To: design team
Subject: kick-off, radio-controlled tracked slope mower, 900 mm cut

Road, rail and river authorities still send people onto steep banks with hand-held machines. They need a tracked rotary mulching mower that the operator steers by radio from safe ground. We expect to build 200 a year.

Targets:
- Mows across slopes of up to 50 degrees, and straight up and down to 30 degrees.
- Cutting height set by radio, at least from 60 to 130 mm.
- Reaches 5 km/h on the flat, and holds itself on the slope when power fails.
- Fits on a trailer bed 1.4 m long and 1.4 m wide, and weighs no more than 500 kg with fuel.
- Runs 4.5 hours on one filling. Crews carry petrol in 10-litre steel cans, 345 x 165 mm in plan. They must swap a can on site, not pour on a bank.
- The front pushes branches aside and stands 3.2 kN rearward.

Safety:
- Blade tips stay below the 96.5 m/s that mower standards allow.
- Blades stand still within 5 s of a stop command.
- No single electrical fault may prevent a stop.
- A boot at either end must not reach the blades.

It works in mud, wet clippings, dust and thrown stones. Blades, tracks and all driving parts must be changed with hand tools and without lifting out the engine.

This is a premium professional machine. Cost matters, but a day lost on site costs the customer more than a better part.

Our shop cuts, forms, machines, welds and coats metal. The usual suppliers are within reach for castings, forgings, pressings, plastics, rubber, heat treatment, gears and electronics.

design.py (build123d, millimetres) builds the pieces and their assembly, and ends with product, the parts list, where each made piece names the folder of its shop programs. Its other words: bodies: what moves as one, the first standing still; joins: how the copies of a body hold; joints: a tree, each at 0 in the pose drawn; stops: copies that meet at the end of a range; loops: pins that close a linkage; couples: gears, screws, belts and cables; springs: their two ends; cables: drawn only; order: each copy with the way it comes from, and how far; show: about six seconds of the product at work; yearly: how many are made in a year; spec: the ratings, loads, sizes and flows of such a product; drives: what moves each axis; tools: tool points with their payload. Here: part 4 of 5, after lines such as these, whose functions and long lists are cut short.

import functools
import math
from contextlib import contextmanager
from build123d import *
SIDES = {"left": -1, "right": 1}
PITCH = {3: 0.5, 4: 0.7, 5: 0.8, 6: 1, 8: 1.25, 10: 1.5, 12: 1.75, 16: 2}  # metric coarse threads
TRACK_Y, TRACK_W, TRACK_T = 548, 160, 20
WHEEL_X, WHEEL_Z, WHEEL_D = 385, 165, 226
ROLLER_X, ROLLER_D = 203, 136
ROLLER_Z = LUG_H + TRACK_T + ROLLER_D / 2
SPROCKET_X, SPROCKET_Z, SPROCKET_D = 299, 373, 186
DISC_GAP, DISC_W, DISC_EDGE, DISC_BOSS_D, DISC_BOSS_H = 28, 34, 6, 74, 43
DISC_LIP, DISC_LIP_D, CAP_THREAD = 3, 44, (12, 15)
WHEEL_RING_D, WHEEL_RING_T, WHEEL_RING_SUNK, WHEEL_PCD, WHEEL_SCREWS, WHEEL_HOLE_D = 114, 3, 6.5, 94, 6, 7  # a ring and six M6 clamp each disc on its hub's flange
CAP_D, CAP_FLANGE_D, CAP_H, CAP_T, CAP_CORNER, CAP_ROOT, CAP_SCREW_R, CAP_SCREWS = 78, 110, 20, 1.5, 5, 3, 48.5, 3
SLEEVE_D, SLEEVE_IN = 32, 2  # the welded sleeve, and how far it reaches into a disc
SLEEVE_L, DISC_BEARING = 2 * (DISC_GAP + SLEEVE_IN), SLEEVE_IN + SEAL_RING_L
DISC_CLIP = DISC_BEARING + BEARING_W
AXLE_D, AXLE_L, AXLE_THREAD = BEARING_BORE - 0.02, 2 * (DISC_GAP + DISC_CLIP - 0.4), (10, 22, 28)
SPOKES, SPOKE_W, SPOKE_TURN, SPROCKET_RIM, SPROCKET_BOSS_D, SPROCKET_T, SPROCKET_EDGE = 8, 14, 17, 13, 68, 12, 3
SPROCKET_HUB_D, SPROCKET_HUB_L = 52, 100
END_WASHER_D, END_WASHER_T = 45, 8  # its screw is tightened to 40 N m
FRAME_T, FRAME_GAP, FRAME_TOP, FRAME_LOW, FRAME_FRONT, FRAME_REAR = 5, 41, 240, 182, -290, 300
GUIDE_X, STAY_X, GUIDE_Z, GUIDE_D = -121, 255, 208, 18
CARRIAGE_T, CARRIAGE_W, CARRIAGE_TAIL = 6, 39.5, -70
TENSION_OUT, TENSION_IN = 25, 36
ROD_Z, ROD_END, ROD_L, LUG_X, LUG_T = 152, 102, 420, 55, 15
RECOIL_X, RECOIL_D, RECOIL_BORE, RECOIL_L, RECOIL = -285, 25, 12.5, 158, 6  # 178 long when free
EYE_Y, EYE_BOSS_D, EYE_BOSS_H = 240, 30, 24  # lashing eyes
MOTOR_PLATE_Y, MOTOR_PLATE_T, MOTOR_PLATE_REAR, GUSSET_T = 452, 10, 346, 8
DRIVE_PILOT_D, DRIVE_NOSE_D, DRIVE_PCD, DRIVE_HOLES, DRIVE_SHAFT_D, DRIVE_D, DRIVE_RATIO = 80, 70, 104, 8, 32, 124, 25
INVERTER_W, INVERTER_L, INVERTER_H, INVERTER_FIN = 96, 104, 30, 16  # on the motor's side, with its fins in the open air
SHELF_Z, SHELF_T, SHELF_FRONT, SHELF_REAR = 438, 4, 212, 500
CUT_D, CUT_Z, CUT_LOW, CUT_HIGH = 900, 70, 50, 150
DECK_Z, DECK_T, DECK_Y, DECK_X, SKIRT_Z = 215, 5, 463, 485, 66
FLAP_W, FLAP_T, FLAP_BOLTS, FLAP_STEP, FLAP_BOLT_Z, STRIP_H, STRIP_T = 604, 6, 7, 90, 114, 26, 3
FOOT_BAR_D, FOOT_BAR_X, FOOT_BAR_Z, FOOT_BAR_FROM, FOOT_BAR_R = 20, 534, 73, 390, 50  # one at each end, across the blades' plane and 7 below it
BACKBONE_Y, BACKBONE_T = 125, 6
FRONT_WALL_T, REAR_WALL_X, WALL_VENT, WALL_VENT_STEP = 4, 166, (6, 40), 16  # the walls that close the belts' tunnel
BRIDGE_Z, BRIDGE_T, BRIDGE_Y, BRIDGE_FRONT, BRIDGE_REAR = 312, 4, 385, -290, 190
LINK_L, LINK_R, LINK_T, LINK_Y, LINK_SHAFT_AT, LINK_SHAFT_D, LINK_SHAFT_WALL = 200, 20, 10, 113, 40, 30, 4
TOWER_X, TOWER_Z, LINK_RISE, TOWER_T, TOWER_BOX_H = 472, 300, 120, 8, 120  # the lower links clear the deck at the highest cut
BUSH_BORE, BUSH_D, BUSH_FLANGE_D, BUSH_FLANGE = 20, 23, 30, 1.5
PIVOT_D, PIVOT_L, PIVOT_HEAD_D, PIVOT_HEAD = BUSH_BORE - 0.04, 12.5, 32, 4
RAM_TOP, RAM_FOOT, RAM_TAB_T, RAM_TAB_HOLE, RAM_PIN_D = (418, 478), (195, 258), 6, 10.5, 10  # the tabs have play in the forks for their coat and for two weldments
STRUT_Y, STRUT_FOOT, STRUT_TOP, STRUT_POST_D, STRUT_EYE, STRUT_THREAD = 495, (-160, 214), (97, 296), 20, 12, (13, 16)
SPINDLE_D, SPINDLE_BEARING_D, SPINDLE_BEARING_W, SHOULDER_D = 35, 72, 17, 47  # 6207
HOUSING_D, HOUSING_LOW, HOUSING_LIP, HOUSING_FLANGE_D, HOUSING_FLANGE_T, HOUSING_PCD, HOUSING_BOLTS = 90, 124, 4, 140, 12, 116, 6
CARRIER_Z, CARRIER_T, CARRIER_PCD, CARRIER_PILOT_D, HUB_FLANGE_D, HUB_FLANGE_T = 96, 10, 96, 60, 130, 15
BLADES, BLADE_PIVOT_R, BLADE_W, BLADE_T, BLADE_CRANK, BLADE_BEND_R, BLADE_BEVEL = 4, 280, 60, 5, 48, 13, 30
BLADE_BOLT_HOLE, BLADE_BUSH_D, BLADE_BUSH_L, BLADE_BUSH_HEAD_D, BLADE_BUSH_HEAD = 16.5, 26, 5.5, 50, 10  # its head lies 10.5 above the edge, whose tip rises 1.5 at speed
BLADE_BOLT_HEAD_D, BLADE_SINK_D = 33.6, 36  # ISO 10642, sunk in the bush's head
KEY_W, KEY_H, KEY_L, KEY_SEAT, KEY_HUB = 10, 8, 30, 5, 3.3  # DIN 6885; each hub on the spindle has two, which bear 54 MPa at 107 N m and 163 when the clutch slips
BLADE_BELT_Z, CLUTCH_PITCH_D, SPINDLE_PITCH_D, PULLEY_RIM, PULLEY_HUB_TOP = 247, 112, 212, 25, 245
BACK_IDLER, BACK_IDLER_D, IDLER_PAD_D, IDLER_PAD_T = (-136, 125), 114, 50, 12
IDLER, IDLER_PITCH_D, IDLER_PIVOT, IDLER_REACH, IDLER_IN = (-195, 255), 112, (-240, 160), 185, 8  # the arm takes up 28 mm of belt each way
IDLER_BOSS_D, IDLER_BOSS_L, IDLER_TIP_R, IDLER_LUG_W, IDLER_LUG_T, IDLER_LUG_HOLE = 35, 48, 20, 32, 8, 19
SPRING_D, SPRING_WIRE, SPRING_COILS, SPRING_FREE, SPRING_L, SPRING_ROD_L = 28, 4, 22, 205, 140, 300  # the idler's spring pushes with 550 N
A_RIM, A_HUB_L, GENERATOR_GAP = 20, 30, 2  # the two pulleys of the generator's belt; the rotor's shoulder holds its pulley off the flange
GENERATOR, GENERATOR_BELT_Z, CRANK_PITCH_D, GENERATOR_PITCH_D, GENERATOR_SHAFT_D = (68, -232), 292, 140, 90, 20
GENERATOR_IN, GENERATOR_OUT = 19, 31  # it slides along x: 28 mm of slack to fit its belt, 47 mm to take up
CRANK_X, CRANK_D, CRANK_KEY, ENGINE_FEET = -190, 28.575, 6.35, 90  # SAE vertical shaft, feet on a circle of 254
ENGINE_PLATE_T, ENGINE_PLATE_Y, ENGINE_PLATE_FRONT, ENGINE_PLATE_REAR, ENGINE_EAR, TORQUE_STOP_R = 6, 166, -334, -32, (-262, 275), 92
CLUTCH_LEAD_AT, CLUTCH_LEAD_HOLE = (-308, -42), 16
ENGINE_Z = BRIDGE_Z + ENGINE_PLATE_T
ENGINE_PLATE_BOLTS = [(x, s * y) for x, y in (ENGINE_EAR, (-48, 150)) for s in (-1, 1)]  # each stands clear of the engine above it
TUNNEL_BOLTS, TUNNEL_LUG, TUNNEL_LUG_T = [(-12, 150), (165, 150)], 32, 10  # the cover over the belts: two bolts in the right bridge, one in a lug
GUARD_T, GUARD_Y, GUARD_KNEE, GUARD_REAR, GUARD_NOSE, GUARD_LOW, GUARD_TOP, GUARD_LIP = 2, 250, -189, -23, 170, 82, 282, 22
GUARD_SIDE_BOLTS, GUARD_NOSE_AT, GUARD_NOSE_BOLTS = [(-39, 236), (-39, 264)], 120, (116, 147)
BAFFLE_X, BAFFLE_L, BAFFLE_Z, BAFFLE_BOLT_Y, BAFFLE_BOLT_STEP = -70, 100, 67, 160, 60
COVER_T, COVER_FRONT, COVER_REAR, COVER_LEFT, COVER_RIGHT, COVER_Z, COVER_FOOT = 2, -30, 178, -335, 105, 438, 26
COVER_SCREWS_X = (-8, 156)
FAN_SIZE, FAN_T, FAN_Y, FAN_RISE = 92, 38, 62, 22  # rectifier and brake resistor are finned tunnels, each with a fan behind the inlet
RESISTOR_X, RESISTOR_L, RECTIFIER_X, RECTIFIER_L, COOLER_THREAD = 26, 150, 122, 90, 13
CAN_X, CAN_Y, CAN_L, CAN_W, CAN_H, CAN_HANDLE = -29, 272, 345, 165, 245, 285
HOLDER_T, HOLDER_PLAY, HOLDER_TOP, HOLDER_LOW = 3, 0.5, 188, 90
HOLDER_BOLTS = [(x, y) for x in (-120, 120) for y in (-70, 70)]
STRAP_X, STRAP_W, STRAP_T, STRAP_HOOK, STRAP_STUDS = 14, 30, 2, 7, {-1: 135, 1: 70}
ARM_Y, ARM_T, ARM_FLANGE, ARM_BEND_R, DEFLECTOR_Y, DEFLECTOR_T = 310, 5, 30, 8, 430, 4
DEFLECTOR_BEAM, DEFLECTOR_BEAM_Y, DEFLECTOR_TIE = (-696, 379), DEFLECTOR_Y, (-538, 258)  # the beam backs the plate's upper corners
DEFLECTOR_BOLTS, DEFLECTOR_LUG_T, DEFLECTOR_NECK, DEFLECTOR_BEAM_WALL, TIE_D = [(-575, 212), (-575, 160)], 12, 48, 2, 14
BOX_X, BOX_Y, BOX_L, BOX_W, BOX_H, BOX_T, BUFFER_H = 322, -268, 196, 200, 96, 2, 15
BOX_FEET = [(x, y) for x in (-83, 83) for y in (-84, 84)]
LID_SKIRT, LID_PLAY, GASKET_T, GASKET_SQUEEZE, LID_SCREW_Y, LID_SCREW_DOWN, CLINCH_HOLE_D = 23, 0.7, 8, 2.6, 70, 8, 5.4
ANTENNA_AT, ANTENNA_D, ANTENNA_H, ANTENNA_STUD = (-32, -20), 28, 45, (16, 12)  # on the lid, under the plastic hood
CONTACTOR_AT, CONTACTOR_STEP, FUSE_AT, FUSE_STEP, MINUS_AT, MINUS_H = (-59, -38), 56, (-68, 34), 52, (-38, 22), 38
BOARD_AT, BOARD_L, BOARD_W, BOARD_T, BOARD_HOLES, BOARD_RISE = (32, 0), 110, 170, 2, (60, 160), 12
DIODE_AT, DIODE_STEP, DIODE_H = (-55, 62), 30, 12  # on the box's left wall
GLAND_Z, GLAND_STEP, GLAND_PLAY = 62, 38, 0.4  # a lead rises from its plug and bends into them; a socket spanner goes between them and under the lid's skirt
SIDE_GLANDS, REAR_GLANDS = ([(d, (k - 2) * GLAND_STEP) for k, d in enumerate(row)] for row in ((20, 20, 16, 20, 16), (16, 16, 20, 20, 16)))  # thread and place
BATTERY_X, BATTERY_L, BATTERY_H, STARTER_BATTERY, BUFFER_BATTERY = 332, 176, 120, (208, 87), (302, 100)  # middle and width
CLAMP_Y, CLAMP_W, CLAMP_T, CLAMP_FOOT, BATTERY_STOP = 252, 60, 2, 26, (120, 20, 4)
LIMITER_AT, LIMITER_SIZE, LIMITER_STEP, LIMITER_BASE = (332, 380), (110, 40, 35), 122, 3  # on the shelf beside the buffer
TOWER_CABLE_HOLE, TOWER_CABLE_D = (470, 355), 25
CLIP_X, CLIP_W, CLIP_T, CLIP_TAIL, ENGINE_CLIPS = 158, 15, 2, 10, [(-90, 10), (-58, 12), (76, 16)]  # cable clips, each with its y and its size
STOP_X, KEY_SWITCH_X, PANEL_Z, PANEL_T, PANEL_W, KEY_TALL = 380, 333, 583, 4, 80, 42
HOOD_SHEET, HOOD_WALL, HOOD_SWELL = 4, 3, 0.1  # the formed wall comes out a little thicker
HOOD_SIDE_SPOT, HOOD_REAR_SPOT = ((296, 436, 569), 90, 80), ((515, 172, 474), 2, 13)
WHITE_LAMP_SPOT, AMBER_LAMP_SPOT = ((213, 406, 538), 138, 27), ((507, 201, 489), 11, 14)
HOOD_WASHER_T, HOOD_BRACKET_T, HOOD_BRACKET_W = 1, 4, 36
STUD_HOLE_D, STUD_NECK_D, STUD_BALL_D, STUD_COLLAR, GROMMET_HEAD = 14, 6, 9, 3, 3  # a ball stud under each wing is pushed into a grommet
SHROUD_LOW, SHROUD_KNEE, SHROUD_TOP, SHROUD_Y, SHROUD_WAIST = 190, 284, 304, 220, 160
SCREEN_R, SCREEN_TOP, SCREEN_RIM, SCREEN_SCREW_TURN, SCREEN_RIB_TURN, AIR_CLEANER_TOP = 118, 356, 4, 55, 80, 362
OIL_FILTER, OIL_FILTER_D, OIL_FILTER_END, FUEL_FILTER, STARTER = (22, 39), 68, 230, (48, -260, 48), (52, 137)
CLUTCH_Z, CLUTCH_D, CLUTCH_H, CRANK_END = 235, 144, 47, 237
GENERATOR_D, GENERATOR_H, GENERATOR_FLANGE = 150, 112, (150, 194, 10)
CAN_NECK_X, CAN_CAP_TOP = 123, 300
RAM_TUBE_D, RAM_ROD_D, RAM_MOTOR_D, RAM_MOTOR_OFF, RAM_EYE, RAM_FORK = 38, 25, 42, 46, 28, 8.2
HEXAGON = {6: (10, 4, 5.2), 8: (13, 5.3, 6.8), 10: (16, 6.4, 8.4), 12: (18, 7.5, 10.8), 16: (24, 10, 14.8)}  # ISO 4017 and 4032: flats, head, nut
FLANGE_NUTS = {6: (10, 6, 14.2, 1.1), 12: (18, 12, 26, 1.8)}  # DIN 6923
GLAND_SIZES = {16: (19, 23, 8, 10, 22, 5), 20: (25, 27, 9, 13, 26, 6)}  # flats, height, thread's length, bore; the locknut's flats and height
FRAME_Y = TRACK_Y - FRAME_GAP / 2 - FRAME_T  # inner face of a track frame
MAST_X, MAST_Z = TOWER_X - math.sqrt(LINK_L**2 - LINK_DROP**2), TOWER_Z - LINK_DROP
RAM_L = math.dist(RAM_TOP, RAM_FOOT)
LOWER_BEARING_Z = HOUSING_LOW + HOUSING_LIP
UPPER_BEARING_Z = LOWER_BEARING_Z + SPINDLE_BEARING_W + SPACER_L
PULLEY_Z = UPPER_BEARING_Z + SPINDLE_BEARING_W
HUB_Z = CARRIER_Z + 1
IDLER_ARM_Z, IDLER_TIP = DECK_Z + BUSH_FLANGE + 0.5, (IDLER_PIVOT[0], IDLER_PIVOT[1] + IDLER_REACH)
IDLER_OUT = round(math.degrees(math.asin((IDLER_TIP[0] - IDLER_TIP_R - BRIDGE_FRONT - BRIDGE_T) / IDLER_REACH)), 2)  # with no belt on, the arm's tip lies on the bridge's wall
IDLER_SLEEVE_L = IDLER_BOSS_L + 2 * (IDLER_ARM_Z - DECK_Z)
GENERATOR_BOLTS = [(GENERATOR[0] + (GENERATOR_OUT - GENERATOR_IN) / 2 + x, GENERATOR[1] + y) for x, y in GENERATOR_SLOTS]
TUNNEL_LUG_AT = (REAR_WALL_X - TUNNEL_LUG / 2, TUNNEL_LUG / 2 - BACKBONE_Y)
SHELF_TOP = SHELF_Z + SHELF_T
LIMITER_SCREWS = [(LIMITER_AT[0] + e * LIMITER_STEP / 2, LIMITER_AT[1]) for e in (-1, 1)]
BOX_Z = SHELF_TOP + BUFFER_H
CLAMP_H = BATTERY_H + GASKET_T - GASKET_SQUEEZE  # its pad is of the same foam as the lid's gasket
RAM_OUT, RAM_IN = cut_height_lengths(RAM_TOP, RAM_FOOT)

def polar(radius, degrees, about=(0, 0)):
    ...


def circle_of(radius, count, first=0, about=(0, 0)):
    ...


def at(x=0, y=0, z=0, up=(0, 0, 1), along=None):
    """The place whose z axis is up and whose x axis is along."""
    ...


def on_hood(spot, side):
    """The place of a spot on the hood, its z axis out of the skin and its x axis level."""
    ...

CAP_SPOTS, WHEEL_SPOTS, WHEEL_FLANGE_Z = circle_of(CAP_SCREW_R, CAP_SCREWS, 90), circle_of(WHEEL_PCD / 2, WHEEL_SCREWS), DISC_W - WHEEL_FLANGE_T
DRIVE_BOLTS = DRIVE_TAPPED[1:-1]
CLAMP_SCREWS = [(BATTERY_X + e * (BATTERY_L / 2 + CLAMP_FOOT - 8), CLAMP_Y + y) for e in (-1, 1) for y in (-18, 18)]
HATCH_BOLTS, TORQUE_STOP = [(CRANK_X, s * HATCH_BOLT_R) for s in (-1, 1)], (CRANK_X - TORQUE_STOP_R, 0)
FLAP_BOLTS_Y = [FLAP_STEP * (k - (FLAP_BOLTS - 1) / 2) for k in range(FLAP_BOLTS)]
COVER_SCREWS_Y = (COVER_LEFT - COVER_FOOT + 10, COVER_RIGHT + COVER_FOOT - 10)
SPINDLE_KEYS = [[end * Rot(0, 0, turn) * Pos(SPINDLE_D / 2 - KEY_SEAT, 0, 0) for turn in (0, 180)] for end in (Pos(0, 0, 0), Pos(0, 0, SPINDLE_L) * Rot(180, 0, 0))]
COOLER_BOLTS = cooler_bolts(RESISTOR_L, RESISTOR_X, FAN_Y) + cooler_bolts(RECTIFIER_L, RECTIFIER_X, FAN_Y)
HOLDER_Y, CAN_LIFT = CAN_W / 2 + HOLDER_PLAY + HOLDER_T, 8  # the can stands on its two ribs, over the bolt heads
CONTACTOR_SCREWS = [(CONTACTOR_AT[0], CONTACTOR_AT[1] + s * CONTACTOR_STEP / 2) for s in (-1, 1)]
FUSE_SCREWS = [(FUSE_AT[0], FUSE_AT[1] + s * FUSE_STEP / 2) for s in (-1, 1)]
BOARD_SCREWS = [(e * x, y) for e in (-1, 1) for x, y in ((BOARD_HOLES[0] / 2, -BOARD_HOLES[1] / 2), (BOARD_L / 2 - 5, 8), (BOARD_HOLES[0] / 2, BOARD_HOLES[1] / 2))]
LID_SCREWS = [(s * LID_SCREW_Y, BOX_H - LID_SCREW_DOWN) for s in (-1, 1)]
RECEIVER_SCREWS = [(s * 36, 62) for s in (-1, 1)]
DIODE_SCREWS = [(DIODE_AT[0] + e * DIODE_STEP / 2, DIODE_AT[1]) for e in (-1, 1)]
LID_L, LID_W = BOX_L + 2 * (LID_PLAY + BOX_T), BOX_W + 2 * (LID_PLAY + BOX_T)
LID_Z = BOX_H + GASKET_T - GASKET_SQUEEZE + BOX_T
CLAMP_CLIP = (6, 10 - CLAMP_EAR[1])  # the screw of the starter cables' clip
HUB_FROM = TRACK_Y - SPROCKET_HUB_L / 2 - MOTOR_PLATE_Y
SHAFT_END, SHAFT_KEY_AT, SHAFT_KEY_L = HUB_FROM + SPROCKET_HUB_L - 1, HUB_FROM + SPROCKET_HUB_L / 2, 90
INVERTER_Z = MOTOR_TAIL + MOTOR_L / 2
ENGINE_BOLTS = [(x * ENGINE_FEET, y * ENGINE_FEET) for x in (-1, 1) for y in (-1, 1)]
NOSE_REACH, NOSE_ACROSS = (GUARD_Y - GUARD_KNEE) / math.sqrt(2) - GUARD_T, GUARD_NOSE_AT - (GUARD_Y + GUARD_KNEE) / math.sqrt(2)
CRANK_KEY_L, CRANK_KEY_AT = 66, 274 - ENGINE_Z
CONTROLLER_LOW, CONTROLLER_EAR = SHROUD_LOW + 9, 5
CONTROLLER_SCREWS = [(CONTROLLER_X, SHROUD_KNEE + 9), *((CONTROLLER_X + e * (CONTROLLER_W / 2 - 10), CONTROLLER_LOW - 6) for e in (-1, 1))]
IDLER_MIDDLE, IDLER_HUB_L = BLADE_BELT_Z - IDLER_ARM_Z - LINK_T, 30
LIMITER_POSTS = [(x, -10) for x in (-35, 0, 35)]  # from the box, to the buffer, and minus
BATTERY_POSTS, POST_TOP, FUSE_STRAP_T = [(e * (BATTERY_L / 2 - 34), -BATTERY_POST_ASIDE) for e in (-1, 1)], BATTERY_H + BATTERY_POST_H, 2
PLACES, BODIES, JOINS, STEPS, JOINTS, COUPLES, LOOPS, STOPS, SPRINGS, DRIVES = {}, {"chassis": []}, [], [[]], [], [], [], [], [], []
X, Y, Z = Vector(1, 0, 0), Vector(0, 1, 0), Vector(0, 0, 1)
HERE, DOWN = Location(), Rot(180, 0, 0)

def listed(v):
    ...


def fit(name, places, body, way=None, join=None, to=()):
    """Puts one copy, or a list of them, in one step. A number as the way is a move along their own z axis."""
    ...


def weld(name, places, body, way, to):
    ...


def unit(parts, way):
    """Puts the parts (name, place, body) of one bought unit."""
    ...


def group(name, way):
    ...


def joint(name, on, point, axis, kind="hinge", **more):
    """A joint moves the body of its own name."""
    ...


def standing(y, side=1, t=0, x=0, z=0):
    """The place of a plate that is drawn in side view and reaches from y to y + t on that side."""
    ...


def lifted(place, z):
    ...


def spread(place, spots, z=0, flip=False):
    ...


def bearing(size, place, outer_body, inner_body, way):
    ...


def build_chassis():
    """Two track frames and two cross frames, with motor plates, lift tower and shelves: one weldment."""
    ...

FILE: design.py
def fit_tensioner(side, s, frame_lug):
    """The adjusting nut bears on the frame's lug and pushes the rod forward; the rod pushes the carriage through the caged recoil spring."""
    y, along = s * TRACK_Y, lambda x, way=1: at(x, s * TRACK_Y, ROD_Z, X * way, Y)
    nut_h, seat, stop_x = HEXAGON[12][2], RECOIL_X + RECOIL_L, CARRIAGE_TAIL + LUG_T / 2 + RECOIL
    backed_off = round((stop_x + 3 * nut_h + 0.3 * 12 - LUG_X) * 360 / PITCH[12], 1)  # until it meets the recoil's stop nut
    carriage = joint(f"{side} tensioner", "chassis", (LUG_X, y, ROD_Z), X, "slide", range=[-TENSION_OUT, TENSION_IN], after={f"{side} adjusting nut": backed_off})
    slide, rod = JOINTS[-1], joint(f"{side} recoil", carriage, (CARRIAGE_TAIL, y, ROD_Z), X, "slide", range=[-RECOIL, 0])
    adjuster = joint(f"{side} adjusting nut", rod, (LUG_X, y, ROD_Z), X, "screw", pitch=PITCH[12], range=[backed_off, 0])
    with group(f"{side} carriage", X * -260):
        inner = fit("Carriage plate", standing(TRACK_Y - CARRIAGE_W / 2, s, CARRIAGE_T), carriage)
        lugs = weld("Carriage lug", [along(RECOIL_X - LUG_T), along(CARRIAGE_TAIL - LUG_T / 2)], carriage, Y * (40 * s), inner)
        outer = weld("Carriage plate", standing(TRACK_Y + CARRIAGE_W / 2 - CARRIAGE_T, s, CARRIAGE_T), carriage, Y * (40 * s), lugs)
        weld("Axle sleeve", [at(-x, y - SLEEVE_L / 2, z, Y) for x, z in ((ROLLER_X, ROLLER_Z), (WHEEL_X, WHEEL_Z))], carriage, Y * (80 * s), [inner, outer])
        spring = fit("Recoil spring", along(RECOIL_X), carriage, Z * 110)
        fit("Flange nut M12", along(seat), rod, Z * 110)
        fit("Nut M12", along(seat + FLANGE_NUTS[12][1]), rod, Z * 110)
        fit("Tension rod", along(ROD_END), rod, X * 280)
        cage_nut = fit("Lock nut M12", along(RECOIL_X - LUG_T, -1), rod, [X * -24, Z * -60])
        stop_nut = fit("Lock nut M12", along(stop_x), rod, X * 160)
        jam_nut, nut = (fit("Nut M12", along(LUG_X - k * nut_h), adjuster, X * 80) for k in (2, 1))
        guide = fit("Guide spacer", at(GUIDE_X, s * (FRAME_Y + FRAME_T), GUIDE_Z, Y * s), "chassis", Y * (60 * s))
    fit("Guide spacer", at(STAY_X, s * (FRAME_Y + FRAME_T), GUIDE_Z, Y * s), "chassis", [X * 60, Z * 80])
    fit("Hex bolt M12x70", [at(x, s * (FRAME_Y + FRAME_GAP + 2 * FRAME_T), GUIDE_Z, Y * s) for x in (GUIDE_X, STAY_X)], "chassis", 80)
    fit("Lock nut M12", [at(x, s * FRAME_Y, GUIDE_Z, Y * -s) for x in (GUIDE_X, STAY_X)], "chassis", 25)
    slide["holds_by"] = [nut, frame_lug]
    STOPS.extend({"joint": carriage, "at": end, "between": [outer, guide]} for end in (-TENSION_OUT, TENSION_IN))
    STOPS.extend({"joint": rod, "at": end, "between": pair} for end, pair in ((0, [cage_nut, lugs[0]]), (-RECOIL, [stop_nut, lugs[1]])))
    STOPS.append({"joint": adjuster, "at": backed_off, "between": [jam_nut, stop_nut]})
    SPRINGS.append({"copy": spring, "from": [carriage, listed((RECOIL_X, y, ROD_Z))], "to": [rod, listed((seat, y, ROD_Z))]})
    return carriage


def fit_wheel(name, piece, x, z, s, on):
    """Twin discs on a fixed axle; its end screws clamp the bearings' inner rings and the seals' rings against the welded sleeve."""
    clip, discs = DISC_CLIP, []
    for half, way in (("inner", -s), ("outer", s)):
        place, out = at(x, s * TRACK_Y + way * DISC_GAP, z, Y * way), Y * way
        body = joint(f"{name} {half}", on, place.position, Y)
        with group(body, out * 50 if half == "outer" else [out * 6, Z * -240]):
            hub = wheel = fit(piece, place, body)
            if piece == "Wheel disc":
                hub = fit("Wheel hub", place, body, 45, "press", wheel)
                fit("Wheel ring", lifted(place, WHEEL_RING_SUNK - WHEEL_RING_T), body, -15)
                fit("Button screw M6x30", spread(place, WHEEL_SPOTS, WHEEL_RING_SUNK - WHEEL_RING_T, True), body, 40)
            fit("Wheel seal", lifted(place, DISC_LIP), body, 50, "press", hub)
            outer, _ = bearing(3305, lifted(place, DISC_BEARING), body, on, out * 50)
            JOINS.append([outer, hub, "press"])
            fit("Circlip 62", lifted(place, clip), body, 20, "snap", hub)
            fit("Seal ring", lifted(place, SLEEVE_IN), on, -20)
        if half == "inner":
            fit("Axle", at(x, s * TRACK_Y - AXLE_L / 2, z, Y), on, Y * (140 * s))
        fit("Axle washer", lifted(place, clip), on, 15)
        fit("Flange bolt M10x20", lifted(place, clip + 2.5), on, 28)
        fit("Hub cap", lifted(place, DISC_W + CAP_H - CAP_T) * DOWN, body, out * 17)
        fit("Button screw M4x8", spread(place, CAP_SPOTS, DISC_W + CAP_T), body, [out * (CAP_H + 10), Z * -240] if half == "inner" else 20)
        discs.append((body, wheel))
    return discs


def fit_drive(side, s):
    """The drive slides in from the rear, and out onto its pilot; its shaft carries a lantern sprocket."""
    place = at(SPROCKET_X, s * MOTOR_PLATE_Y, SPROCKET_Z, Y * s)
    turned_place = at(SPROCKET_X, s * MOTOR_PLATE_Y, SPROCKET_Z, Y * s, (math.cos(math.radians(SPOKE_TURN)), 0, math.sin(math.radians(SPOKE_TURN))))
    sprocket, rotor = (joint(f"{side} {name}", "chassis", place.position, Y) for name in ("sprocket", "rotor"))
    fixed = [(f"Drive {name}", place, "chassis") for name in ("motor", "inverter", "reducer", "brake", "encoder", "cover")]
    motor, *_, output, spinner = unit(fixed + [("Drive shaft", turned_place, sprocket), ("Drive rotor", place, rotor)], [Y * (-(MOTOR_PLATE_T + 2) * s), X * 85, Z * -15, X * 300])
    fit("Flange bolt M10x25", spread(place, DRIVE_BOLTS, MOTOR_PLATE_T), "chassis", 35)
    fit("Key 10x8x90", turned_place * Pos(DRIVE_SHAFT_D / 2 - KEY_SEAT, 0, SHAFT_KEY_AT), sprocket, Plane(turned_place).x_dir * 20)
    halves = [fit("Sprocket half", lifted(turned_place, SHAFT_KEY_AT) * way, sprocket, Y * (120 * s)) for way in (DOWN, HERE)]
    fit("End washer", lifted(turned_place, HUB_FROM + SPROCKET_HUB_L), sprocket, 20)
    fit("Flange bolt M12x30", lifted(turned_place, HUB_FROM + SPROCKET_HUB_L + END_WASHER_T), sprocket, 40)
    COUPLES.append({"follows": rotor, "drive": sprocket, "ratio": DRIVE_RATIO, "between": [spinner, output], "unit": True})
    # A slope of 50 degrees asks 175 N m. Rated torque lasts to 3 km/h; above that the power stays the same and the torque falls
    DRIVES.append({"joint": sprocket, "by": [motor, spinner], "rated": 190, "peak": 400, "speed": 906, "brake": True})
    return sprocket, halves


def pivot_bolt(x, z, s, t, body):
    """Clamps a pivot sleeve against the plate of thickness t."""
    fit("Flange bolt M12x40", at(x, s * (BACKBONE_Y - PIVOT_L - PIVOT_HEAD), z, Y * -s), body, 50)
    fit("Flange nut M12", at(x, s * (BACKBONE_Y + t), z, Y * s), body, 20 if body == "chassis" else [Y * (18 * s), X * -60])


def fit_links():
    """Two equal link frames; each pivot is a bush on a hardened sleeve."""
    along = Vector(MAST_X - TOWER_X, 0, MAST_Z - TOWER_Z).normalized()
    for name, rise in (("lower links", 0), ("upper links", LINK_RISE)):
        pivot = Vector(TOWER_X, 0, TOWER_Z + rise)
        joint(name, "chassis", pivot, Y)
        with group(name, X * -300):
            tube = fit("Lift shaft", at(*(pivot + along * LINK_SHAFT_AT), Y), name)
            for s in SIDES.values():
                link = weld("Lift link", at(*(pivot + Y * (s * LINK_Y)), Y * s, along), name, 30, tube)
                ends = [pivot + along * reach for reach in (0, LINK_L)]
                fit("Bush", [at(*(end + Y * (s * (LINK_Y + LINK_T + BUSH_FLANGE))), Y * -s) for end in ends], name, -20, "press", link)
                for end, body in zip(ends, ("chassis", "deck")):
                    fit("Pivot sleeve", at(*(end + Y * (s * BACKBONE_Y)), Y * -s), body, 25)
        for s in SIDES.values():
            pivot_bolt(TOWER_X, TOWER_Z + rise, s, TOWER_T, "chassis")
    joint("deck", "lower links", (MAST_X, 0, MAST_Z), Y)
    LOOPS.append({"between": ["upper links", "deck"], "at": listed((MAST_X, 0, MAST_Z + LINK_RISE)), "axis": listed(Y)})


def fit_gas_spring(side, s):
    foot, top = (Vector(x, s * STRUT_Y, z) for x, z in (STRUT_FOOT, STRUT_TOP))
    way = (top - foot).normalized()
    rod, tube = joint(f"{side} gas spring", "chassis", foot, Y), joint(f"{side} gas spring tube", f"{side} gas spring", top, way, "slide")
    unit([("Gas spring rod", at(*foot, way), rod), ("Gas spring tube", at(*top, -way), tube), ("Gas spring fitting", at(*top, -way), tube)], Y * (-60 * s))
    fit("Shoulder screw", at(*(foot + Y * (s * STRUT_EYE / 2)), Y * -s), "chassis", 35)
    LOOPS.append({"between": [tube, "deck"], "at": listed(top), "axis": listed(Y)})


def weld_nuts(d, spots, plate):
    weld(f"Weld nut M{d}", spread(HERE, spots, BRIDGE_Z - BRIDGE_T, True), "deck", 20, plate)


def build_deck():
    top, bridges = fit("Deck top", HERE, "deck"), {}
    weld("Weld nut M8", spread(HERE, HATCH_BOLTS, DECK_Z), "deck", 20, top)
    weld("Idler pad", Pos(*BACK_IDLER, DECK_Z), "deck", 20, top)
    ends = [weld(name, at(x, 0, 0, X, Y), "deck", Z * 40, top) for name, x in (("Front wall", ENGINE_PLATE_FRONT), ("Rear wall", REAR_WALL_X))]
    skirts = [weld("Deck wall", Rot(0, 0, turn), "deck", Z * -60, top) for turn in (0, 180)]
    for turn in (0, 180):
        weld("Foot bar", Pos(0, 0, FOOT_BAR_Z) * Rot(0, 0, turn), "deck", Vector(polar(120, turn)), skirts)
    for side, s in SIDES.items():
        spine = weld(f"Backbone {side}", standing(BACKBONE_Y, s, BACKBONE_T), "deck", Y * (40 * s), [top, *ends])
        with group(f"{side} bridge", Y * (60 * s)):
            box = bridges[s] = fit(f"Bridge {side}", HERE, "deck")
            weld_nuts(10, [spot for spot in ENGINE_PLATE_BOLTS if spot[1] * s > 0], box)
            weld_nuts(8, GENERATOR_BOLTS if s < 0 else TUNNEL_BOLTS, box)
            weld_nuts(6, [(x, COVER_SCREWS_Y[0]) for x in COVER_SCREWS_X] if s < 0 else [(CAN_X + x, CAN_Y + y) for x, y in HOLDER_BOLTS], box)
        JOINS.extend([box, other, "weld"] for other in (top, spine))
        weld("Strut post", at(STRUT_TOP[0], s * BRIDGE_Y, STRUT_TOP[1], Y * s), "deck", 30, box)
        if s < 0:
            weld("Tunnel lug", Pos(*TUNNEL_LUG_AT, BRIDGE_Z - TUNNEL_LUG_T), "deck", 30, [spine, ends[1]])
    weld("Deck tab", standing(-RAM_TAB_T / 2, 1, RAM_TAB_T, *RAM_FOOT), "deck", X * 40, [top, ends[1]])
    for end in (-1, 1):
        lip = at(end * DECK_X, 0, FLAP_BOLT_Z, X * end, Y * end)
        fit("Flap", lip, "deck", [X * (4 * end), Z * 80])
        fit("Flap strip", lifted(lip, FLAP_T), "deck", 30)
        spots = [(y, 0) for y in FLAP_BOLTS_Y]
        fit("Button screw M6x25", spread(lip, spots, FLAP_T + STRIP_T), "deck", 30)
        fit("Lock nut M6", spread(lip, spots, -DECK_T, True), "deck", 15)
    return bridges[1]


def fit_spindle():
    spindle = joint("spindle", "deck", (0, 0, CUT_Z), Z)
    lower_keys, upper_keys = ([Pos(0, 0, HUB_Z + 1) * place for place in end] for end in SPINDLE_KEYS)
    with group("spindle housing", Z * -200):
        housing = fit("Spindle housing", Pos(0, 0, HOUSING_LOW), "deck")
        _, lower = bearing(6207, Pos(0, 0, LOWER_BEARING_Z), "deck", spindle, Z * 110)
        fit("Outer spacer", Pos(0, 0, LOWER_BEARING_Z + SPINDLE_BEARING_W), "deck", 90)
        fit("Inner spacer", Pos(0, 0, LOWER_BEARING_Z + SPINDLE_BEARING_W), spindle, 90)
        _, upper = bearing(6207, Pos(0, 0, UPPER_BEARING_Z), "deck", spindle, Z * 40)
        fit("Circlip 72", Pos(0, 0, PULLEY_Z), "deck", 20, "snap", housing)
        with group("spindle", Z * -140):
            fit("Spindle", Pos(0, 0, HUB_Z + 1), spindle, None, "press", [lower, upper])
            fit("Key 10x8x30", lower_keys, spindle, Z * -40)
            fit("Carrier hub", Pos(0, 0, HUB_Z), spindle, -40)
            fit("End washer", Pos(0, 0, HUB_Z) * DOWN, spindle, 20)
            fit("Flange bolt M12x30", Pos(0, 0, HUB_Z - END_WASHER_T) * DOWN, spindle, 40)
        fit("Key 10x8x30", upper_keys, spindle, Z * 40)
    fit("Flange bolt M10x20", spread(HERE, circle_of(HOUSING_PCD / 2, HOUSING_BOLTS), DECK_Z), "deck", 30)
    pulley = fit("Spindle pulley", Pos(0, 0, PULLEY_Z), spindle, 130)
    fit("End washer", Pos(0, 0, PULLEY_HUB_TOP), spindle, 30)
    fit("Flange bolt M12x30", Pos(0, 0, PULLEY_HUB_TOP + END_WASHER_T), spindle, 40)
    return pulley


def fit_blades(spindle):
    """The carrier's seats are bare steel. The blades' bolts are tightened by their nuts to 200 N m, the carrier's to 100."""
    with group("blade carrier", Z * -80):
        fit("Blade carrier", Pos(0, 0, CARRIER_Z), spindle)
        for k, spot in enumerate(circle_of(BLADE_PIVOT_R, BLADES)):
            under = Pos(*spot, CARRIER_Z) * DOWN
            fit("Blade", Pos(*spot, CUT_Z) * Rot(0, 0, 360 * k / BLADES), joint(f"blade {k + 1}", spindle, (*spot, CUT_Z), Z, holds_by="load"), -40)
            fit("Blade bush", under, spindle, 20)
            fit("Countersunk screw M16x50", lifted(under, BLADE_BUSH_L + BLADE_BUSH_HEAD - (BLADE_SINK_D - BLADE_BOLT_HEAD_D) / 2), spindle, 55)
            fit("Lock nut M16", Pos(*spot, CARRIER_Z + CARRIER_T), spindle, 30)
    fit("Flange bolt M12x25", spread(HERE, circle_of(CARRIER_PCD / 2, BLADES, 45), CARRIER_Z, True), spindle, 30)


def fit_idlers(bridge_copy):
    """A fixed idler bends the slack run round the clutch, and a sprung one draws it out into the right bridge.
    The nut outside the bridge sets the spring; run back, it slackens the belt for changing."""
    arm, under = joint("idler arm", "deck", (*IDLER_PIVOT, BLADE_BELT_Z), Z, range=[-IDLER_IN, IDLER_OUT]), DECK_Z - DECK_T
    wheel, seat = joint("idler", arm, (*IDLER, BLADE_BELT_Z), Z), Pos(*IDLER, IDLER_ARM_Z + LINK_T)
    along, pivot = lambda x, way=1: at(x, IDLER_TIP[1], BLADE_BELT_Z, X * way, Y), Pos(*IDLER_PIVOT, IDLER_ARM_Z)
    with group(arm, [Z * 13, X * 190, Z * -12, Y * -250, Z * 140]):
        lever = fit("Idler arm", pivot, arm)
        boss = weld("Idler boss", pivot, arm, 40, lever)
        weld("Idler lug", along(IDLER_TIP[0] - IDLER_LUG_T), arm, Z * 40, lever)
        for place in (lifted(pivot, -BUSH_FLANGE), lifted(pivot, IDLER_BOSS_L + BUSH_FLANGE) * DOWN):
            fit("Bush", place, arm, -20, "press", boss)
        fit("Idler sleeve", Pos(*IDLER_PIVOT, DECK_Z), "deck", 60)
        _, rim = unit([("Idler hub", seat, arm), ("Idler wheel", seat, wheel)], Z * 30)
        fit("Flange bolt M12x40", lifted(seat, IDLER_HUB_L), arm, 50)
    STOPS.append({"joint": arm, "at": IDLER_OUT, "between": [lever, bridge_copy]})
    fit("Flange bolt M12x80", Pos(*IDLER_PIVOT, under) * DOWN, "deck", 90)
    fit("Flange nut M12", Pos(*IDLER_PIVOT, DECK_Z + IDLER_SLEEVE_L + PIVOT_HEAD), "deck", [Z * 21, Vector(140, 110), Z * 60])
    end, out = IDLER_TIP[0] + SPRING_L, [Y * -70, Z * 120]
    spring = fit("Idler spring", along(IDLER_TIP[0]), "deck", [X * SPRING_L, *out])
    fit("Spring rod", along(end + 28), "deck", X * -225)
    fit("Flange nut M12", along(end), "deck", [X * 40, *out])
    fit("Nut M12", along(end + FLANGE_NUTS[12][1]), "deck", [X * 40, *out])
    fit("Flange nut M12", along(BRIDGE_FRONT, -1), "deck", 100)
    fit("Nut M12", along(BRIDGE_FRONT - FLANGE_NUTS[12][1], -1), "deck", 90)
    SPRINGS.append({"copy": spring, "from": [arm, listed((*IDLER_TIP, BLADE_BELT_Z))], "to": ["deck", listed((end, IDLER_TIP[1], BLADE_BELT_Z))]})
    seat = Pos(*BACK_IDLER, DECK_Z + IDLER_PAD_T)
    _, back_rim = unit([("Back idler hub", seat, "deck"), ("Back idler wheel", seat, joint("back idler", "deck", (*BACK_IDLER, BLADE_BELT_Z), Z))], [Z * 2, Y * -100, Z * 120])
    fit("Flange nut M12", lifted(seat, IDLER_HUB_L), "deck", [Z * 3, Y * -100, Z * 60])
    fit("Flange bolt M12x65", Pos(*BACK_IDLER, under) * DOWN, "deck", 75)
    return rim, back_rim


def pin_joint(spot, on, way):
    point = Vector(spot[0], 0, spot[1])
    pin = fit("Clevis pin", at(*(point + Y * (RAM_EYE / 2)), Y), on, way)
    fit("Split pin", at(*(point + Y * (RAM_EYE / 2 - 35.5) + Z * 5)), on, "opened", "linked", pin)


def fit_actuator():
    """It hangs on the tower before the deck comes up from below."""
    top, foot = (Vector(x, 0, z) for x, z in (RAM_TOP, RAM_FOOT))
    way = (foot - top).normalized()
    place, body = at(*top, way, way.cross(Y)), joint("actuator", "chassis", top, Y)
    lift = joint("lift", body, foot, way, "slide", range=[round(RAM_IN - RAM_L, 2), round(RAM_OUT - RAM_L, 2)])
    housing, _, rod = unit([("Actuator", place, body), ("Actuator motor", place * Pos(-RAM_MOTOR_OFF, 0, RAM_EYE / 2 + 4 + 45), body), ("Actuator rod", lifted(place, RAM_L), lift)], Plane(place).x_dir * -80)
    pin_joint(RAM_TOP, "chassis", [Y * 70, Z * 200])
    LOOPS.append({"between": [lift, "deck"], "at": listed(foot), "axis": listed(Y)})
    # The deck asks 3.2 kN. The actuator has no brake: its screw locks itself
    DRIVES.append({"joint": lift, "by": [housing, rod], "rated": 6000, "peak": 6000, "speed": 5, "brake": True})


ENGINE = Pos(CRANK_X, 0, ENGINE_Z)


def fit_engine():
    """Engine and guards are built on the engine plate and lowered onto the deck together; its pulley goes on from below."""
    crank = joint("crankshaft", "deck", ENGINE.position, Z)
    with group("engine", Z * 200):
        plate = fit("Engine plate", Pos(0, 0, BRIDGE_Z), "deck")
        fit("Clutch grommet", Pos(*CLUTCH_LEAD_AT, BRIDGE_Z), "deck", 20, "snap", plate)
        parts = [(name, ENGINE, "deck") for name in ("Engine block", "Engine shroud", "Engine screen", "Air cleaner", "Engine controller", "Fuel pipe", "Silencer")]
        parts += [("Oil filter", ENGINE * at(OIL_FILTER[0], 80 - OIL_FILTER_END, OIL_FILTER[1], -Y), "deck"), ("Fuel filter", ENGINE * Pos(FUEL_FILTER), "deck"), ("Starter", ENGINE * Pos(*STARTER, SHROUD_LOW - 116), "deck")]
        heads = spread(ENGINE, circle_of(SCREEN_R + 5, 4, SCREEN_SCREW_TURN), SHROUD_TOP + SCREEN_RIM) + [ENGINE * at(x, -SHROUD_WAIST - CONTROLLER_EAR, z, -Y) for x, z in CONTROLLER_SCREWS]
        parts += [("Engine screw", place, "deck") for place in heads]
        block, *_, shaft_copy = unit(parts + [("Crankshaft", ENGINE, crank)], Z * 120)
        fit("Flange bolt M10x25", spread(ENGINE, ENGINE_BOLTS, -ENGINE_PLATE_T, True), "deck", 35)
        for (side, s), turn in zip(SIDES.items(), (180, 0)):
            hung = ENGINE * Pos(BAFFLE_X, s * BAFFLE_BOLT_Y, BAFFLE_Z) * Rot(0, 0, turn)
            fit("Heat baffle", hung, "deck", Y * (140 * s))
            fit("Flange bolt M6x12", spread(hung, [(e * BAFFLE_BOLT_STEP / 2, 0) for e in (-1, 1)], -GUARD_T, True), "deck", [Z * -34, Y * (200 * s)])
            fit(f"Engine guard {side}", ENGINE, "deck", Y * (60 * s))
            fit("Flange bolt M6x12", [ENGINE * at(x, s * GUARD_Y, z, Y * s) for x, z in GUARD_SIDE_BOLTS], "deck", 20)
            x, y = polar(NOSE_ACROSS, 225, polar(NOSE_REACH + GUARD_T, 135))
            fit("Flange bolt M6x12", [ENGINE * at(x, s * y, z, (-1, s, 0), (s, 1, 0)) for z in GUARD_NOSE_BOLTS], "deck", 20)
        fit("Crank key", ENGINE * Pos(CRANK_D / 2 - 3.5, 0, CRANK_KEY_AT), crank, X * 30)
    fit("Flange bolt M10x20", spread(HERE, ENGINE_PLATE_BOLTS, ENGINE_Z), "deck", 25)
    DRIVES.append({"joint": crank, "by": [block, shaft_copy], "rated": 47, "peak": 53.4, "speed": 21600})
    return fit("Crank pulley", Pos(CRANK_X, 0, BRIDGE_Z - A_HUB_L), crank, -150)


def fit_clutch(crank):
    """It goes up through the hatch, after the generator's belt."""
    place = Pos(CRANK_X, 0, CLUTCH_Z)
    clutch, *_ = unit([("Clutch pulley", place, crank), ("Clutch rotor", place, crank), ("Clutch field", place, "deck")], Z * -150)
    fit("Crank bolt", place * DOWN, crank, 45)
    return clutch


def fit_hatch():
    """The long bolt on it enters the slot in the clutch's arm."""
    under = DECK_Z - 2 * DECK_T
    with group("hatch", Z * -100):
        fit("Hatch", Pos(0, 0, under), "deck")
        fit("Hex bolt M12x80", Pos(*TORQUE_STOP, under) * DOWN, "deck", 90)
        fit("Flange nut M12", Pos(*TORQUE_STOP, under + DECK_T), "deck", 80)
    fit("Flange bolt M8x20", spread(HERE, HATCH_BOLTS, under, True), "deck", 25)


def fit_generator():
    place, body = Pos(*GENERATOR, BRIDGE_Z), joint("generator", "deck", (*GENERATOR, BRIDGE_Z), Z)
    with group(body, [X * -GENERATOR_IN, Z * 160]):
        unit([("Generator", place, "deck"), ("Generator rotor", place, body)], None)
        fit("Key 6x6x20", place * Pos(GENERATOR_SHAFT_D / 2 - 3.5, 0, -A_HUB_L / 2), body, X * 20)
        pulley = fit("Generator pulley", lifted(place, -A_HUB_L), body, -40)
        fit("Generator washer", lifted(place, -A_HUB_L) * DOWN, body, 15)
        fit("Flange bolt M8x20", lifted(place, -A_HUB_L - 4) * DOWN, body, 30)
    fit("Flange bolt M8x20", spread(HERE, GENERATOR_BOLTS, BRIDGE_Z + GENERATOR_FLANGE[2]), "deck", 30)
    return pulley


CAN = Pos(CAN_X, CAN_Y, BRIDGE_Z)

def fit_covers():
    with group("tunnel cover", Z * 130):
        fit("Tunnel cover", Pos(0, 0, BRIDGE_Z), "deck")
        for y, d in ENGINE_CLIPS:
            place = Pos(CLIP_X, y + d / 2 + CLIP_TAIL, ENGINE_Z)
            fit(f"Cable clip {d}", place, "deck", 40)
            fit("Flange bolt M6x12", lifted(place, CLIP_T), "deck", 20)
        for name, fan, x in (("Brake resistor", "Resistor fan", RESISTOR_X), ("Rectifier", "Rectifier fan", RECTIFIER_X)):
            unit([(part, Pos(x, FAN_Y, ENGINE_Z), "deck") for part in (name, fan)], Z * 130)
        fit("Flange bolt M6x16", spread(HERE, COOLER_BOLTS, BRIDGE_Z, True), "deck", 25)
    fit("Flange bolt M8x20", spread(HERE, [*TUNNEL_BOLTS, TUNNEL_LUG_AT], ENGINE_Z), "deck", 25)
    fit("Generator cover", HERE, "deck", Z * 130)
    fit("Flange bolt M6x12", [Pos(x, y, z + COVER_T) for x in COVER_SCREWS_X for y, z in zip(COVER_SCREWS_Y, (BRIDGE_Z, ENGINE_Z))], "deck", 20)
    studs = {s: CAN * at(STRAP_X, s * (HOLDER_Y - HOLDER_T), height, Y * s) for s, height in STRAP_STUDS.items()}
    with group("can holder", Z * 320):
        holder = fit("Can holder", CAN, "deck")
        for stud in studs.values():
            fit("Stud M6x16", stud, "deck", -25, "press", holder)
    fit("Flange bolt M6x16", spread(CAN, HOLDER_BOLTS, HOLDER_T), "deck", 25)
    unit([("Fuel can", lifted(CAN, HOLDER_T), "deck"), ("Can cap", CAN * Pos(CAN_NECK_X, 0, HOLDER_T + CAN_H + 28), "deck")], Z * 320)
    fit("Can strap", CAN * Pos(STRAP_X, 0, 0), "deck", [X * -STRAP_HOOK, Z * 260])
    for stud in studs.values():
        fit("Washer M6", lifted(stud, HOLDER_T + STRAP_T), "deck", 16)
        fit("Wing nut", lifted(stud, HOLDER_T + STRAP_T + 1.6), "deck", 16)


def fit_deflector():
    with group("deflector", X * -120):
        beam = fit("Deflector beam", at(DEFLECTOR_BEAM[0], 0, DEFLECTOR_BEAM[1], Z, Y), "chassis")
        plate = weld("Deflector plate", HERE, "chassis", X * -60, beam)
        arm = weld("Deflector arm left", HERE, "chassis", Y * -150, [beam, plate])
        tie = weld("Deflector tie", at(DEFLECTOR_TIE[0], 0, DEFLECTOR_TIE[1], Y), "chassis", Y * 60, arm)
        weld("Deflector arm right", HERE, "chassis", Y * 150, [beam, plate, tie])
    for s in SIDES.values():
        fit("Flange bolt M12x20", [at(x, s * ARM_Y, z, Y * s) for x, z in DEFLECTOR_BOLTS], "chassis", 30)


BOX = Pos(BOX_X, BOX_Y, BOX_Z)
GLANDS = [(d, BOX * at(x, BOX_W / 2, GLAND_Z, Y)) for d, x in SIDE_GLANDS] + [(d, BOX * at(BOX_L / 2, y, GLAND_Z, X, Y)) for d, y in REAR_GLANDS]
GLAND_NAMES = {16: ("Small gland", "Small gland nut"), 20: ("Cable gland", "Gland nut")}
DIODE, LIMITER = BOX * at(DIODE_AT[0], BOX_T - BOX_W / 2, DIODE_AT[1], Y), Pos(*LIMITER_AT, SHELF_TOP)
BATTERIES = {"Starter battery": Pos(BATTERY_X, STARTER_BATTERY[0], SHELF_TOP), "Buffer battery": Pos(BATTERY_X, BUFFER_BATTERY[0], SHELF_TOP) * Rot(0, 0, 180)}
CLAMP = Pos(BATTERY_X, CLAMP_Y, SHELF_TOP)
STARTER_CLIP = CLAMP * Pos(*CLAMP_CLIP, CLAMP_H + CLAMP_T) * Rot(0, 0, -90)


def fit_electrics():
    floor = lifted(BOX, BOX_T)
    with group("electrical box", Z * 130):
        box = fit("Electrical box", BOX, "chassis")
        for name, x in (("Box front", -BOX_L / 2), ("Box rear", BOX_L / 2 - BOX_T)):
            weld(name, BOX * at(x, 0, 0, X, Y), "chassis", Z * 100, box)
        for s in SIDES.values():
            fit("Clinch nut M4", [BOX * at(x, s * (BOX_W / 2 - BOX_T), z, Y * -s) for x, z in LID_SCREWS], "chassis", 15, "press", box)
        for d, place in GLANDS:
            fit(GLAND_NAMES[d][0], place, "chassis", 20)
            fit(GLAND_NAMES[d][1], lifted(place, -BOX_T) * DOWN, "chassis", 9)
        fit("Rubber mount", spread(BOX, BOX_FEET, -BUFFER_H), "chassis", -20)
        fit("Button screw M6x8", spread(floor, BOX_FEET), "chassis", 15)
        for name, spot in (("Contactor", CONTACTOR_AT), ("Main fuse", FUSE_AT), ("Minus post", MINUS_AT)):
            fit(name, floor * Pos(spot), "chassis", 120)
        fit("Button screw M4x8", spread(BOX, [*CONTACTOR_SCREWS, *FUSE_SCREWS, MINUS_AT], 0, True), "chassis", 15)
        fit("Receiver", BOX * at(BOX_T - BOX_L / 2, 0, RECEIVER_SCREWS[0][1], X, Y), "chassis", Z * 80)
        fit("Button screw M4x8", [BOX * at(-BOX_L / 2, y, z, -X, Y) for y, z in RECEIVER_SCREWS], "chassis", 15)
        fit("Return diode", DIODE, "chassis", [Y * 5, Z * 90])
        fit("Button screw M4x8", [BOX * at(x, -BOX_W / 2, z, -Y) for x, z in DIODE_SCREWS], "chassis", 15)
        board = floor * Pos(BOARD_AT)
        fit("Standoff", spread(board, BOARD_SCREWS), "chassis", 120)
        fit("Button screw M3x6", spread(board, BOARD_SCREWS, -BOX_T, True), "chassis", 15)
        fit("Controller board", lifted(board, BOARD_RISE), "chassis", 80)
        fit("Button screw M3x6", spread(board, BOARD_SCREWS, BOARD_RISE + BOARD_T), "chassis", 15)
        with group("box lid", Z * 40):
            lid = fit("Box lid", lifted(BOX, LID_Z) * DOWN, "chassis")
            fit("Lid gasket", lifted(BOX, LID_Z - BOX_T - GASKET_T), "chassis", -40, "glue", lid)
            fit("Antenna", BOX * Pos(*ANTENNA_AT, LID_Z), "chassis", 20)
            fit("Antenna nut", BOX * Pos(*ANTENNA_AT, LID_Z - BOX_T) * DOWN, "chassis", 20)
        for s in SIDES.values():
            fit("Button screw M4x8", [BOX * at(x, s * LID_W / 2, z, Y * s) for x, z in LID_SCREWS], "chassis", 15)
    fit("Button screw M6x10", spread(BOX, BOX_FEET, -BUFFER_H - SHELF_T, True), "chassis", [Z * -60, X * -300])
    fit("Current limiter", LIMITER, "chassis", 140)
    fit("Button screw M4x8", spread(HERE, LIMITER_SCREWS, SHELF_TOP + LIMITER_BASE), "chassis", 15)
    for name, place in BATTERIES.items():
        fit(name, place, "chassis", 140)
    with group("battery clamp", Z * 140):
        clamp = fit("Battery clamp", CLAMP, "chassis")
        fit("Battery pad", lifted(CLAMP, CLAMP_H - GASKET_T), "chassis", -140, "glue", clamp)
        fit("Cable clip 16", STARTER_CLIP, "chassis", 30)
        fit("Flange bolt M6x12", lifted(STARTER_CLIP, CLIP_T), "chassis", 20)
        fit("Flange nut M6", lifted(STARTER_CLIP, -CLAMP_T) * DOWN, "chassis", 15)
    plus, *others = (post for place in BATTERIES.values() for post in spread(place, BATTERY_POSTS, POST_TOP))
    fit("Battery fuse", plus, "chassis", 30)
    fit("Flange bolt M6x12", [lifted(plus, FUSE_STRAP_T), *others], "chassis", 20)
    fit("Flange bolt M6x16", spread(HERE, CLAMP_SCREWS, SHELF_TOP + CLAMP_T), "chassis", 25)
    fit("Flange nut M6", spread(HERE, CLAMP_SCREWS, SHELF_Z, True), "chassis", [Z * -60, X * -300])


def fit_switches():
    stop, key = Pos(STOP_X, 0, PANEL_Z), Pos(KEY_SWITCH_X, 0, PANEL_Z)
    unit([("Stop button", stop, "chassis"), ("Stop button head", stop, joint("stop button", "chassis", stop.position, -Z, "slide", range=[0, 5]))], Z * 30)
    unit([("Key switch", key, "chassis"), ("Key switch lock", key, joint("key", "chassis", key.position, Z, range=[0, 90]))], Z * 30)
    for name, place in (("Stop button", stop), ("Key switch", key)):
        fit(f"{name} nut", place, "chassis", [Z * -15, Y * 60, Z * 100])
        fit(f"{name} contacts", place, "chassis", [Z * -15, Y * 60, Z * 100])


def fit_hood():
    """It stands on four rubber mounts: two under its wings are pushed into grommets by their ball studs, and two screws hold its tail."""
    wings, tail = ([on_hood(spot, s) for s in SIDES.values()] for spot in (HOOD_SIDE_SPOT, HOOD_REAR_SPOT))
    seat, grommets = -HOOD_WALL - BUFFER_H, []
    for k, (s, wing, place) in enumerate(zip(SIDES.values(), wings, tail)):
        grommets.append(fit("Hood grommet", lifted(wing, seat - STUD_COLLAR - GROMMET_HEAD - HOOD_BRACKET_T), "chassis", 20, "snap", f"Hood side bracket-{k + 1}"))
        fit("Rubber mount", lifted(place, seat), "chassis", 20)
        fit("Button screw M6x10", lifted(place, seat - HOOD_BRACKET_T) * DOWN, "chassis", [Plane(place).z_dir * -12, Y * (40 * s), Z * 150])
    with group("hood", Z * 220):
        hood = fit("Hood", HERE, "chassis")
        for place, grommet in zip(wings, grommets):
            fit("Rubber mount", lifted(place, seat), "chassis", -60, "glue", hood)
            fit("Ball stud", lifted(place, seat), "chassis", -20, "snap", grommet)
        for colour, spot in (("White", WHITE_LAMP_SPOT), ("Amber", AMBER_LAMP_SPOT)):
            for s in SIDES.values():
                place = on_hood(spot, s)
                base, _ = unit([(f"{colour} lamp", place, "chassis"), (f"{colour} lamp lens", place, "chassis")], Plane(place).z_dir * 20)
                JOINS.append([base, hood, "snap"])
    for place in tail:
        fit("Hood washer", lifted(place, HOOD_SWELL), "chassis", 10)
        fit("Hood screw", lifted(place, HOOD_SWELL + HOOD_WASHER_T), "chassis", 15)


def assemble():
    frames = build_chassis()
    fit_electrics()
    gear = {}
    for side, s in SIDES.items():
        carriage = fit_tensioner(side, s, frames[s]["lug"])
        discs = []
        for end, e, on in (("front", -1, carriage), ("rear", 1, "chassis")):
            discs += fit_wheel(f"{side} {end} roller", "Roller disc", e * ROLLER_X, ROLLER_Z, s, on) + fit_wheel(f"{side} {end} wheel", "Wheel disc", e * WHEEL_X, WHEEL_Z, s, on)
        gear[s] = fit_drive(side, s), discs
        fit_gas_spring(side, s)
    for place in frames[-1]["eyes"] + frames[1]["eyes"]:
        fit("Lashing eye", lifted(place, EYE_BOSS_H), "chassis", 30)
    fit_links()
    fit_actuator()
    with group("deck", Z * -420):
        idler, back_idler = fit_idlers(build_deck())
        spindle_pulley = fit_spindle()
    for s in SIDES.values():
        for rise in (0, LINK_RISE):
            pivot_bolt(MAST_X, MAST_Z + rise, s, BACKBONE_T, "deck")
        fit("Shoulder screw", at(STRUT_TOP[0], s * (STRUT_Y - STRUT_EYE / 2), STRUT_TOP[1], Y * s), "deck", 35)
    pin_joint(RAM_FOOT, "deck", 50)
    crank_pulley, generator_pulley = fit_engine(), fit_generator()
    belt = fit("Generator belt", Pos(0, 0, GENERATOR_BELT_Z), "deck", "wound")
    COUPLES.append({"follows": "generator", "drive": "crankshaft", "between": [generator_pulley, crank_pulley], "belt": belt})
    clutch, belt = fit_clutch("crankshaft"), fit("Blade belt", Pos(0, 0, BLADE_BELT_Z), "deck", "wound")
    COUPLES.extend({"follows": body, "drive": "crankshaft", "between": [wheel, clutch], "belt": belt} for body, wheel in (("spindle", spindle_pulley), ("idler", idler)))
    COUPLES.append({"follows": "back idler", "drive": "crankshaft", "between": [back_idler, clutch], "belt": belt, "crossed": True})
    fit_hatch()
    fit_blades("spindle")
    for s, ((sprocket, halves), discs) in gear.items():
        track = fit("Track", standing(s * TRACK_Y), "chassis", "wound")
        COUPLES.extend({"follows": body, "drive": sprocket, "between": [wheel, halves[k % 2]], "belt": track} for k, (body, wheel) in enumerate(discs))
    fit_covers()
    fit_deflector()
    fit_switches()
    fit_hood()


assemble()


# ---------------------------------------------------------------- cables and the fuel line
# 48 V rail: generator (three leads of 16 mm2) -> active rectifier (90 A), and buffer battery (6 Ah, own fuse) behind its limiter -> fuse 100 A -> contactor 150 A -> two drives.
#   The rectifier boosts to 53.6 V, and gives 4.9 kW with the engine at 3600 rpm, 4 at 3000 and 3.2 when the blades pull it down to 2400; the drives' rated 80 A then
#   take 13 A from the buffer. The limiter passes 5 A in and 15 A out; beyond that the link sags, and from 46 V the inverters draw less, so that the tracks only slow down.
#   The leads are 10 mm2, for 150 deg C; the minus leads meet on a post in the box. Before the contactor closes, the board charges the drives' capacitors through 100 ohm.
#   Each drive has its inverter on its side: phases (100 A peak), brake and encoder are wired inside it, and it draws 45 A at most.
#   One signal lead (12 V, both enables, CAN) runs from the board to the left drive and on to the right one. The box holds 17 W of heat, and runs 11 K over the air.
# Downhill the drives give back up to 2 kW, through a diode across the contactor if that is open. At 54.8 V the rectifier's chopper switches in the brake resistor
#   (1.1 ohm, up to 2.7 kW, leads of 6 mm2). Both fans run while the generator turns or a tunnel is warm, and carry off 64 W/K: the 640 W that generator and rectifier
#   lose warm the air under the cover by 10 K, and the rectifier runs 21 K over the air outside; 2 kW in the resistor warm that air by 31 K, and its fins by 140.
# Slopes: it mows across them, to 50 degrees, and would tip sideways at 60. Along the fall line it would tip at 51 with the cut at 70, and at 48 with the cut at 150.
#   An accelerometer on the board measures the pitch: from 30 degrees the amber lamps flash, the transmitter warns, and speed and its change are held to 2 km/h and 0.3 m/s2;
#   at 40 degrees (35 with the cut over 100) the blades stop, and the tracks move only so that the pitch gets less.
# 12 V rail: starter battery, charged by the engine's alternator (15 A) -> starter (120 A, on its own pair), and fuse 30 A on its post -> the board's fuse 25 A:
#   through relays of 30 A to injection, start solenoid and clutch (4 A each, engine harness) and to the actuator (9 A and potentiometer),
#   and through a fuse of 2 A and the key switch: processor, receiver and four lamps (0.4 A). With the key off nothing draws current.
#   Clutch and start solenoid each lie between two switches: a contact of the receiver works the one in plus, and the processor the one in minus. The processor reads the coil's
#   voltage whenever both should be open, and stops the engine if a switch has failed or a lead lies on the frame.
# Stop circuit: two channels, each through one contact of the stop button and one of the receiver. The first feeds the coils of the contactor, the engine's relay and
#   both lift relays; the second feeds a main relay ahead of those three; each goes to one enable input of both inverters. Either alone closes the brakes, drops the clutch,
#   stops the engine and halts the lift. The processor reads both channels, both relays' outputs and the drives' link voltage, and doesn't arm if a contact has welded.
# The receiver's antenna stands outside the metal box, on its lid, and a coaxial lead joins them.
# Lugs and plugs are left off the leads' ends, so a lead rises straight through the height of its plug; leads that share a gland pass an insert with a hole for each
def cable(d, finish, *runs):
    """runs: a body's name, then points on it, each with the cable's heading."""
    through, body = [], None
    for item in runs:
        if isinstance(item, str):
            body = item
        else:
            through.append([body, listed(item[0]), listed(Vector(item[1]).normalized())])
    return {"d": d, "finish": finish, "through": through}


def in_box(x, y, z):
    return Vector(BOX_X + x, BOX_Y + y, BOX_Z + z)


def gland(k, aside=0, across=0):
    """Outward through a gland of the box."""
    d, place = GLANDS[k]
    _, high, length, *_ = GLAND_SIZES[d]
    return [(Plane(place).from_local_coords((aside, across, z)), Plane(place).z_dir) for z in (-length, high + 1)]


def lamp_lead(spot, s):
    plane = Plane(on_hood(spot, s))
    return plane.from_local_coords((0, 0, -HOOD_WALL - 5)), plane.z_dir


def post(battery, k, way):
    """Arrives at the side of a battery's post."""
    return (BATTERIES[battery] * Pos(*BATTERY_POSTS[k], POST_TOP - 4)).position - Vector(way).normalized() * 7, way


def from_post(battery, k, way):
    return post(battery, k, -Vector(way))[0], way


def clipped(k, aside=0):
    """Forward through a clip on the tunnel's cover."""
    y, d = ENGINE_CLIPS[k]
    return [((x, y + aside, ENGINE_Z + CLIP_T + d / 2), -X) for x in (COVER_REAR, CLIP_X - CLIP_W / 2)]


def starter_clip(aside):
    return (STARTER_CLIP * Pos(0, aside - CLIP_TAIL - 8, CLIP_T + 8)).position, -Y


def plugged(name, aside=0):
    """Upward from a socket of the board, through its plug."""
    x, y = SOCKETS[name]
    return [(in_box(x + aside, y, BOX_T + BOARD_RISE + BOARD_T + z), Z) for z in (0, PLUG_H)]


def at_drive(side, aside=0, up=0):
    """Arrives at the back of a drive's inverter."""
    return (SPROCKET_X + DRIVE_D / 2 + INVERTER_H, side * (MOTOR_PLATE_Y + INVERTER_Z) + aside, SPROCKET_Z + up), -X


def through_tower(aside, up):
    """From left to right through both grommets of the tower."""
    return [((TOWER_CABLE_HOLE[0] + aside, s * (BACKBONE_Y + 20), TOWER_CABLE_HOLE[1] + up), Y) for s in (-1, 1)]


def drive_feed(side, start, aside):
    """One power lead of a drive, from a terminal in the box; aside is its place in the pair."""
    k, y = (7, REAR_GLANDS[2][1]) if side < 0 else (8, REAR_GLANDS[3][1])
    way = [*start, (in_box(30, y + aside, GLAND_Z + 6), X), *gland(k, aside), ((478, BOX_Y + y + aside, 485), -Z)]
    if side < 0:
        return [*way, ((474, BOX_Y + y - 12 + aside, 425), (-0.2, -0.3, -1)), at_drive(side, aside, -10)]
    return [*way, ((474 - aside, -205, 400), (0, 0.4, -1)), *through_tower(-aside, 1.2), ((448 - aside, 245 - aside, 360), (-0.6, 0.8, 0)), at_drive(side, -aside, -10)]


BLACK_LEAD, RED_LEAD, ORANGE_LEAD = "black rubber", "#c01810 rubber", "#e06a10 rubber"
PLUG_H, PAIR = 19, 3.1  # how far a mated plug stands over the board, and how far each lead of a pair lies from its gland's axis
SOCKETS = {"engine": (-4, 58), "supply": (29, 58), "stop": (64, 61), "lamps": (78, 74), "actuator": (62, -26), "receiver": (-15, -13), "drives": (62, -69), "coil": (-16, -73), "precharge": (-17, -60)}
FUSE_IN, FUSE_OUT = (in_box(FUSE_AT[0], FUSE_AT[1] + y, BOX_T + 32) for y in (13, -13))
CONTACTOR_IN, CONTACTOR_OUT = (in_box(CONTACTOR_AT[0], CONTACTOR_AT[1] + y, BOX_T + 58) for y in (9, -9))
MINUS = in_box(*MINUS_AT, BOX_T + MINUS_H)
BATTERY_FUSE_OUT = (BATTERIES["Starter battery"] * Pos(*BATTERY_POSTS[0], POST_TOP) * Pos(0, 12, 14)).position
LIMITER_IN, LIMITER_OUT, LIMITER_MINUS = ((LIMITER * Pos(x, y, LIMITER_SIZE[2])).position for x, y in LIMITER_POSTS)
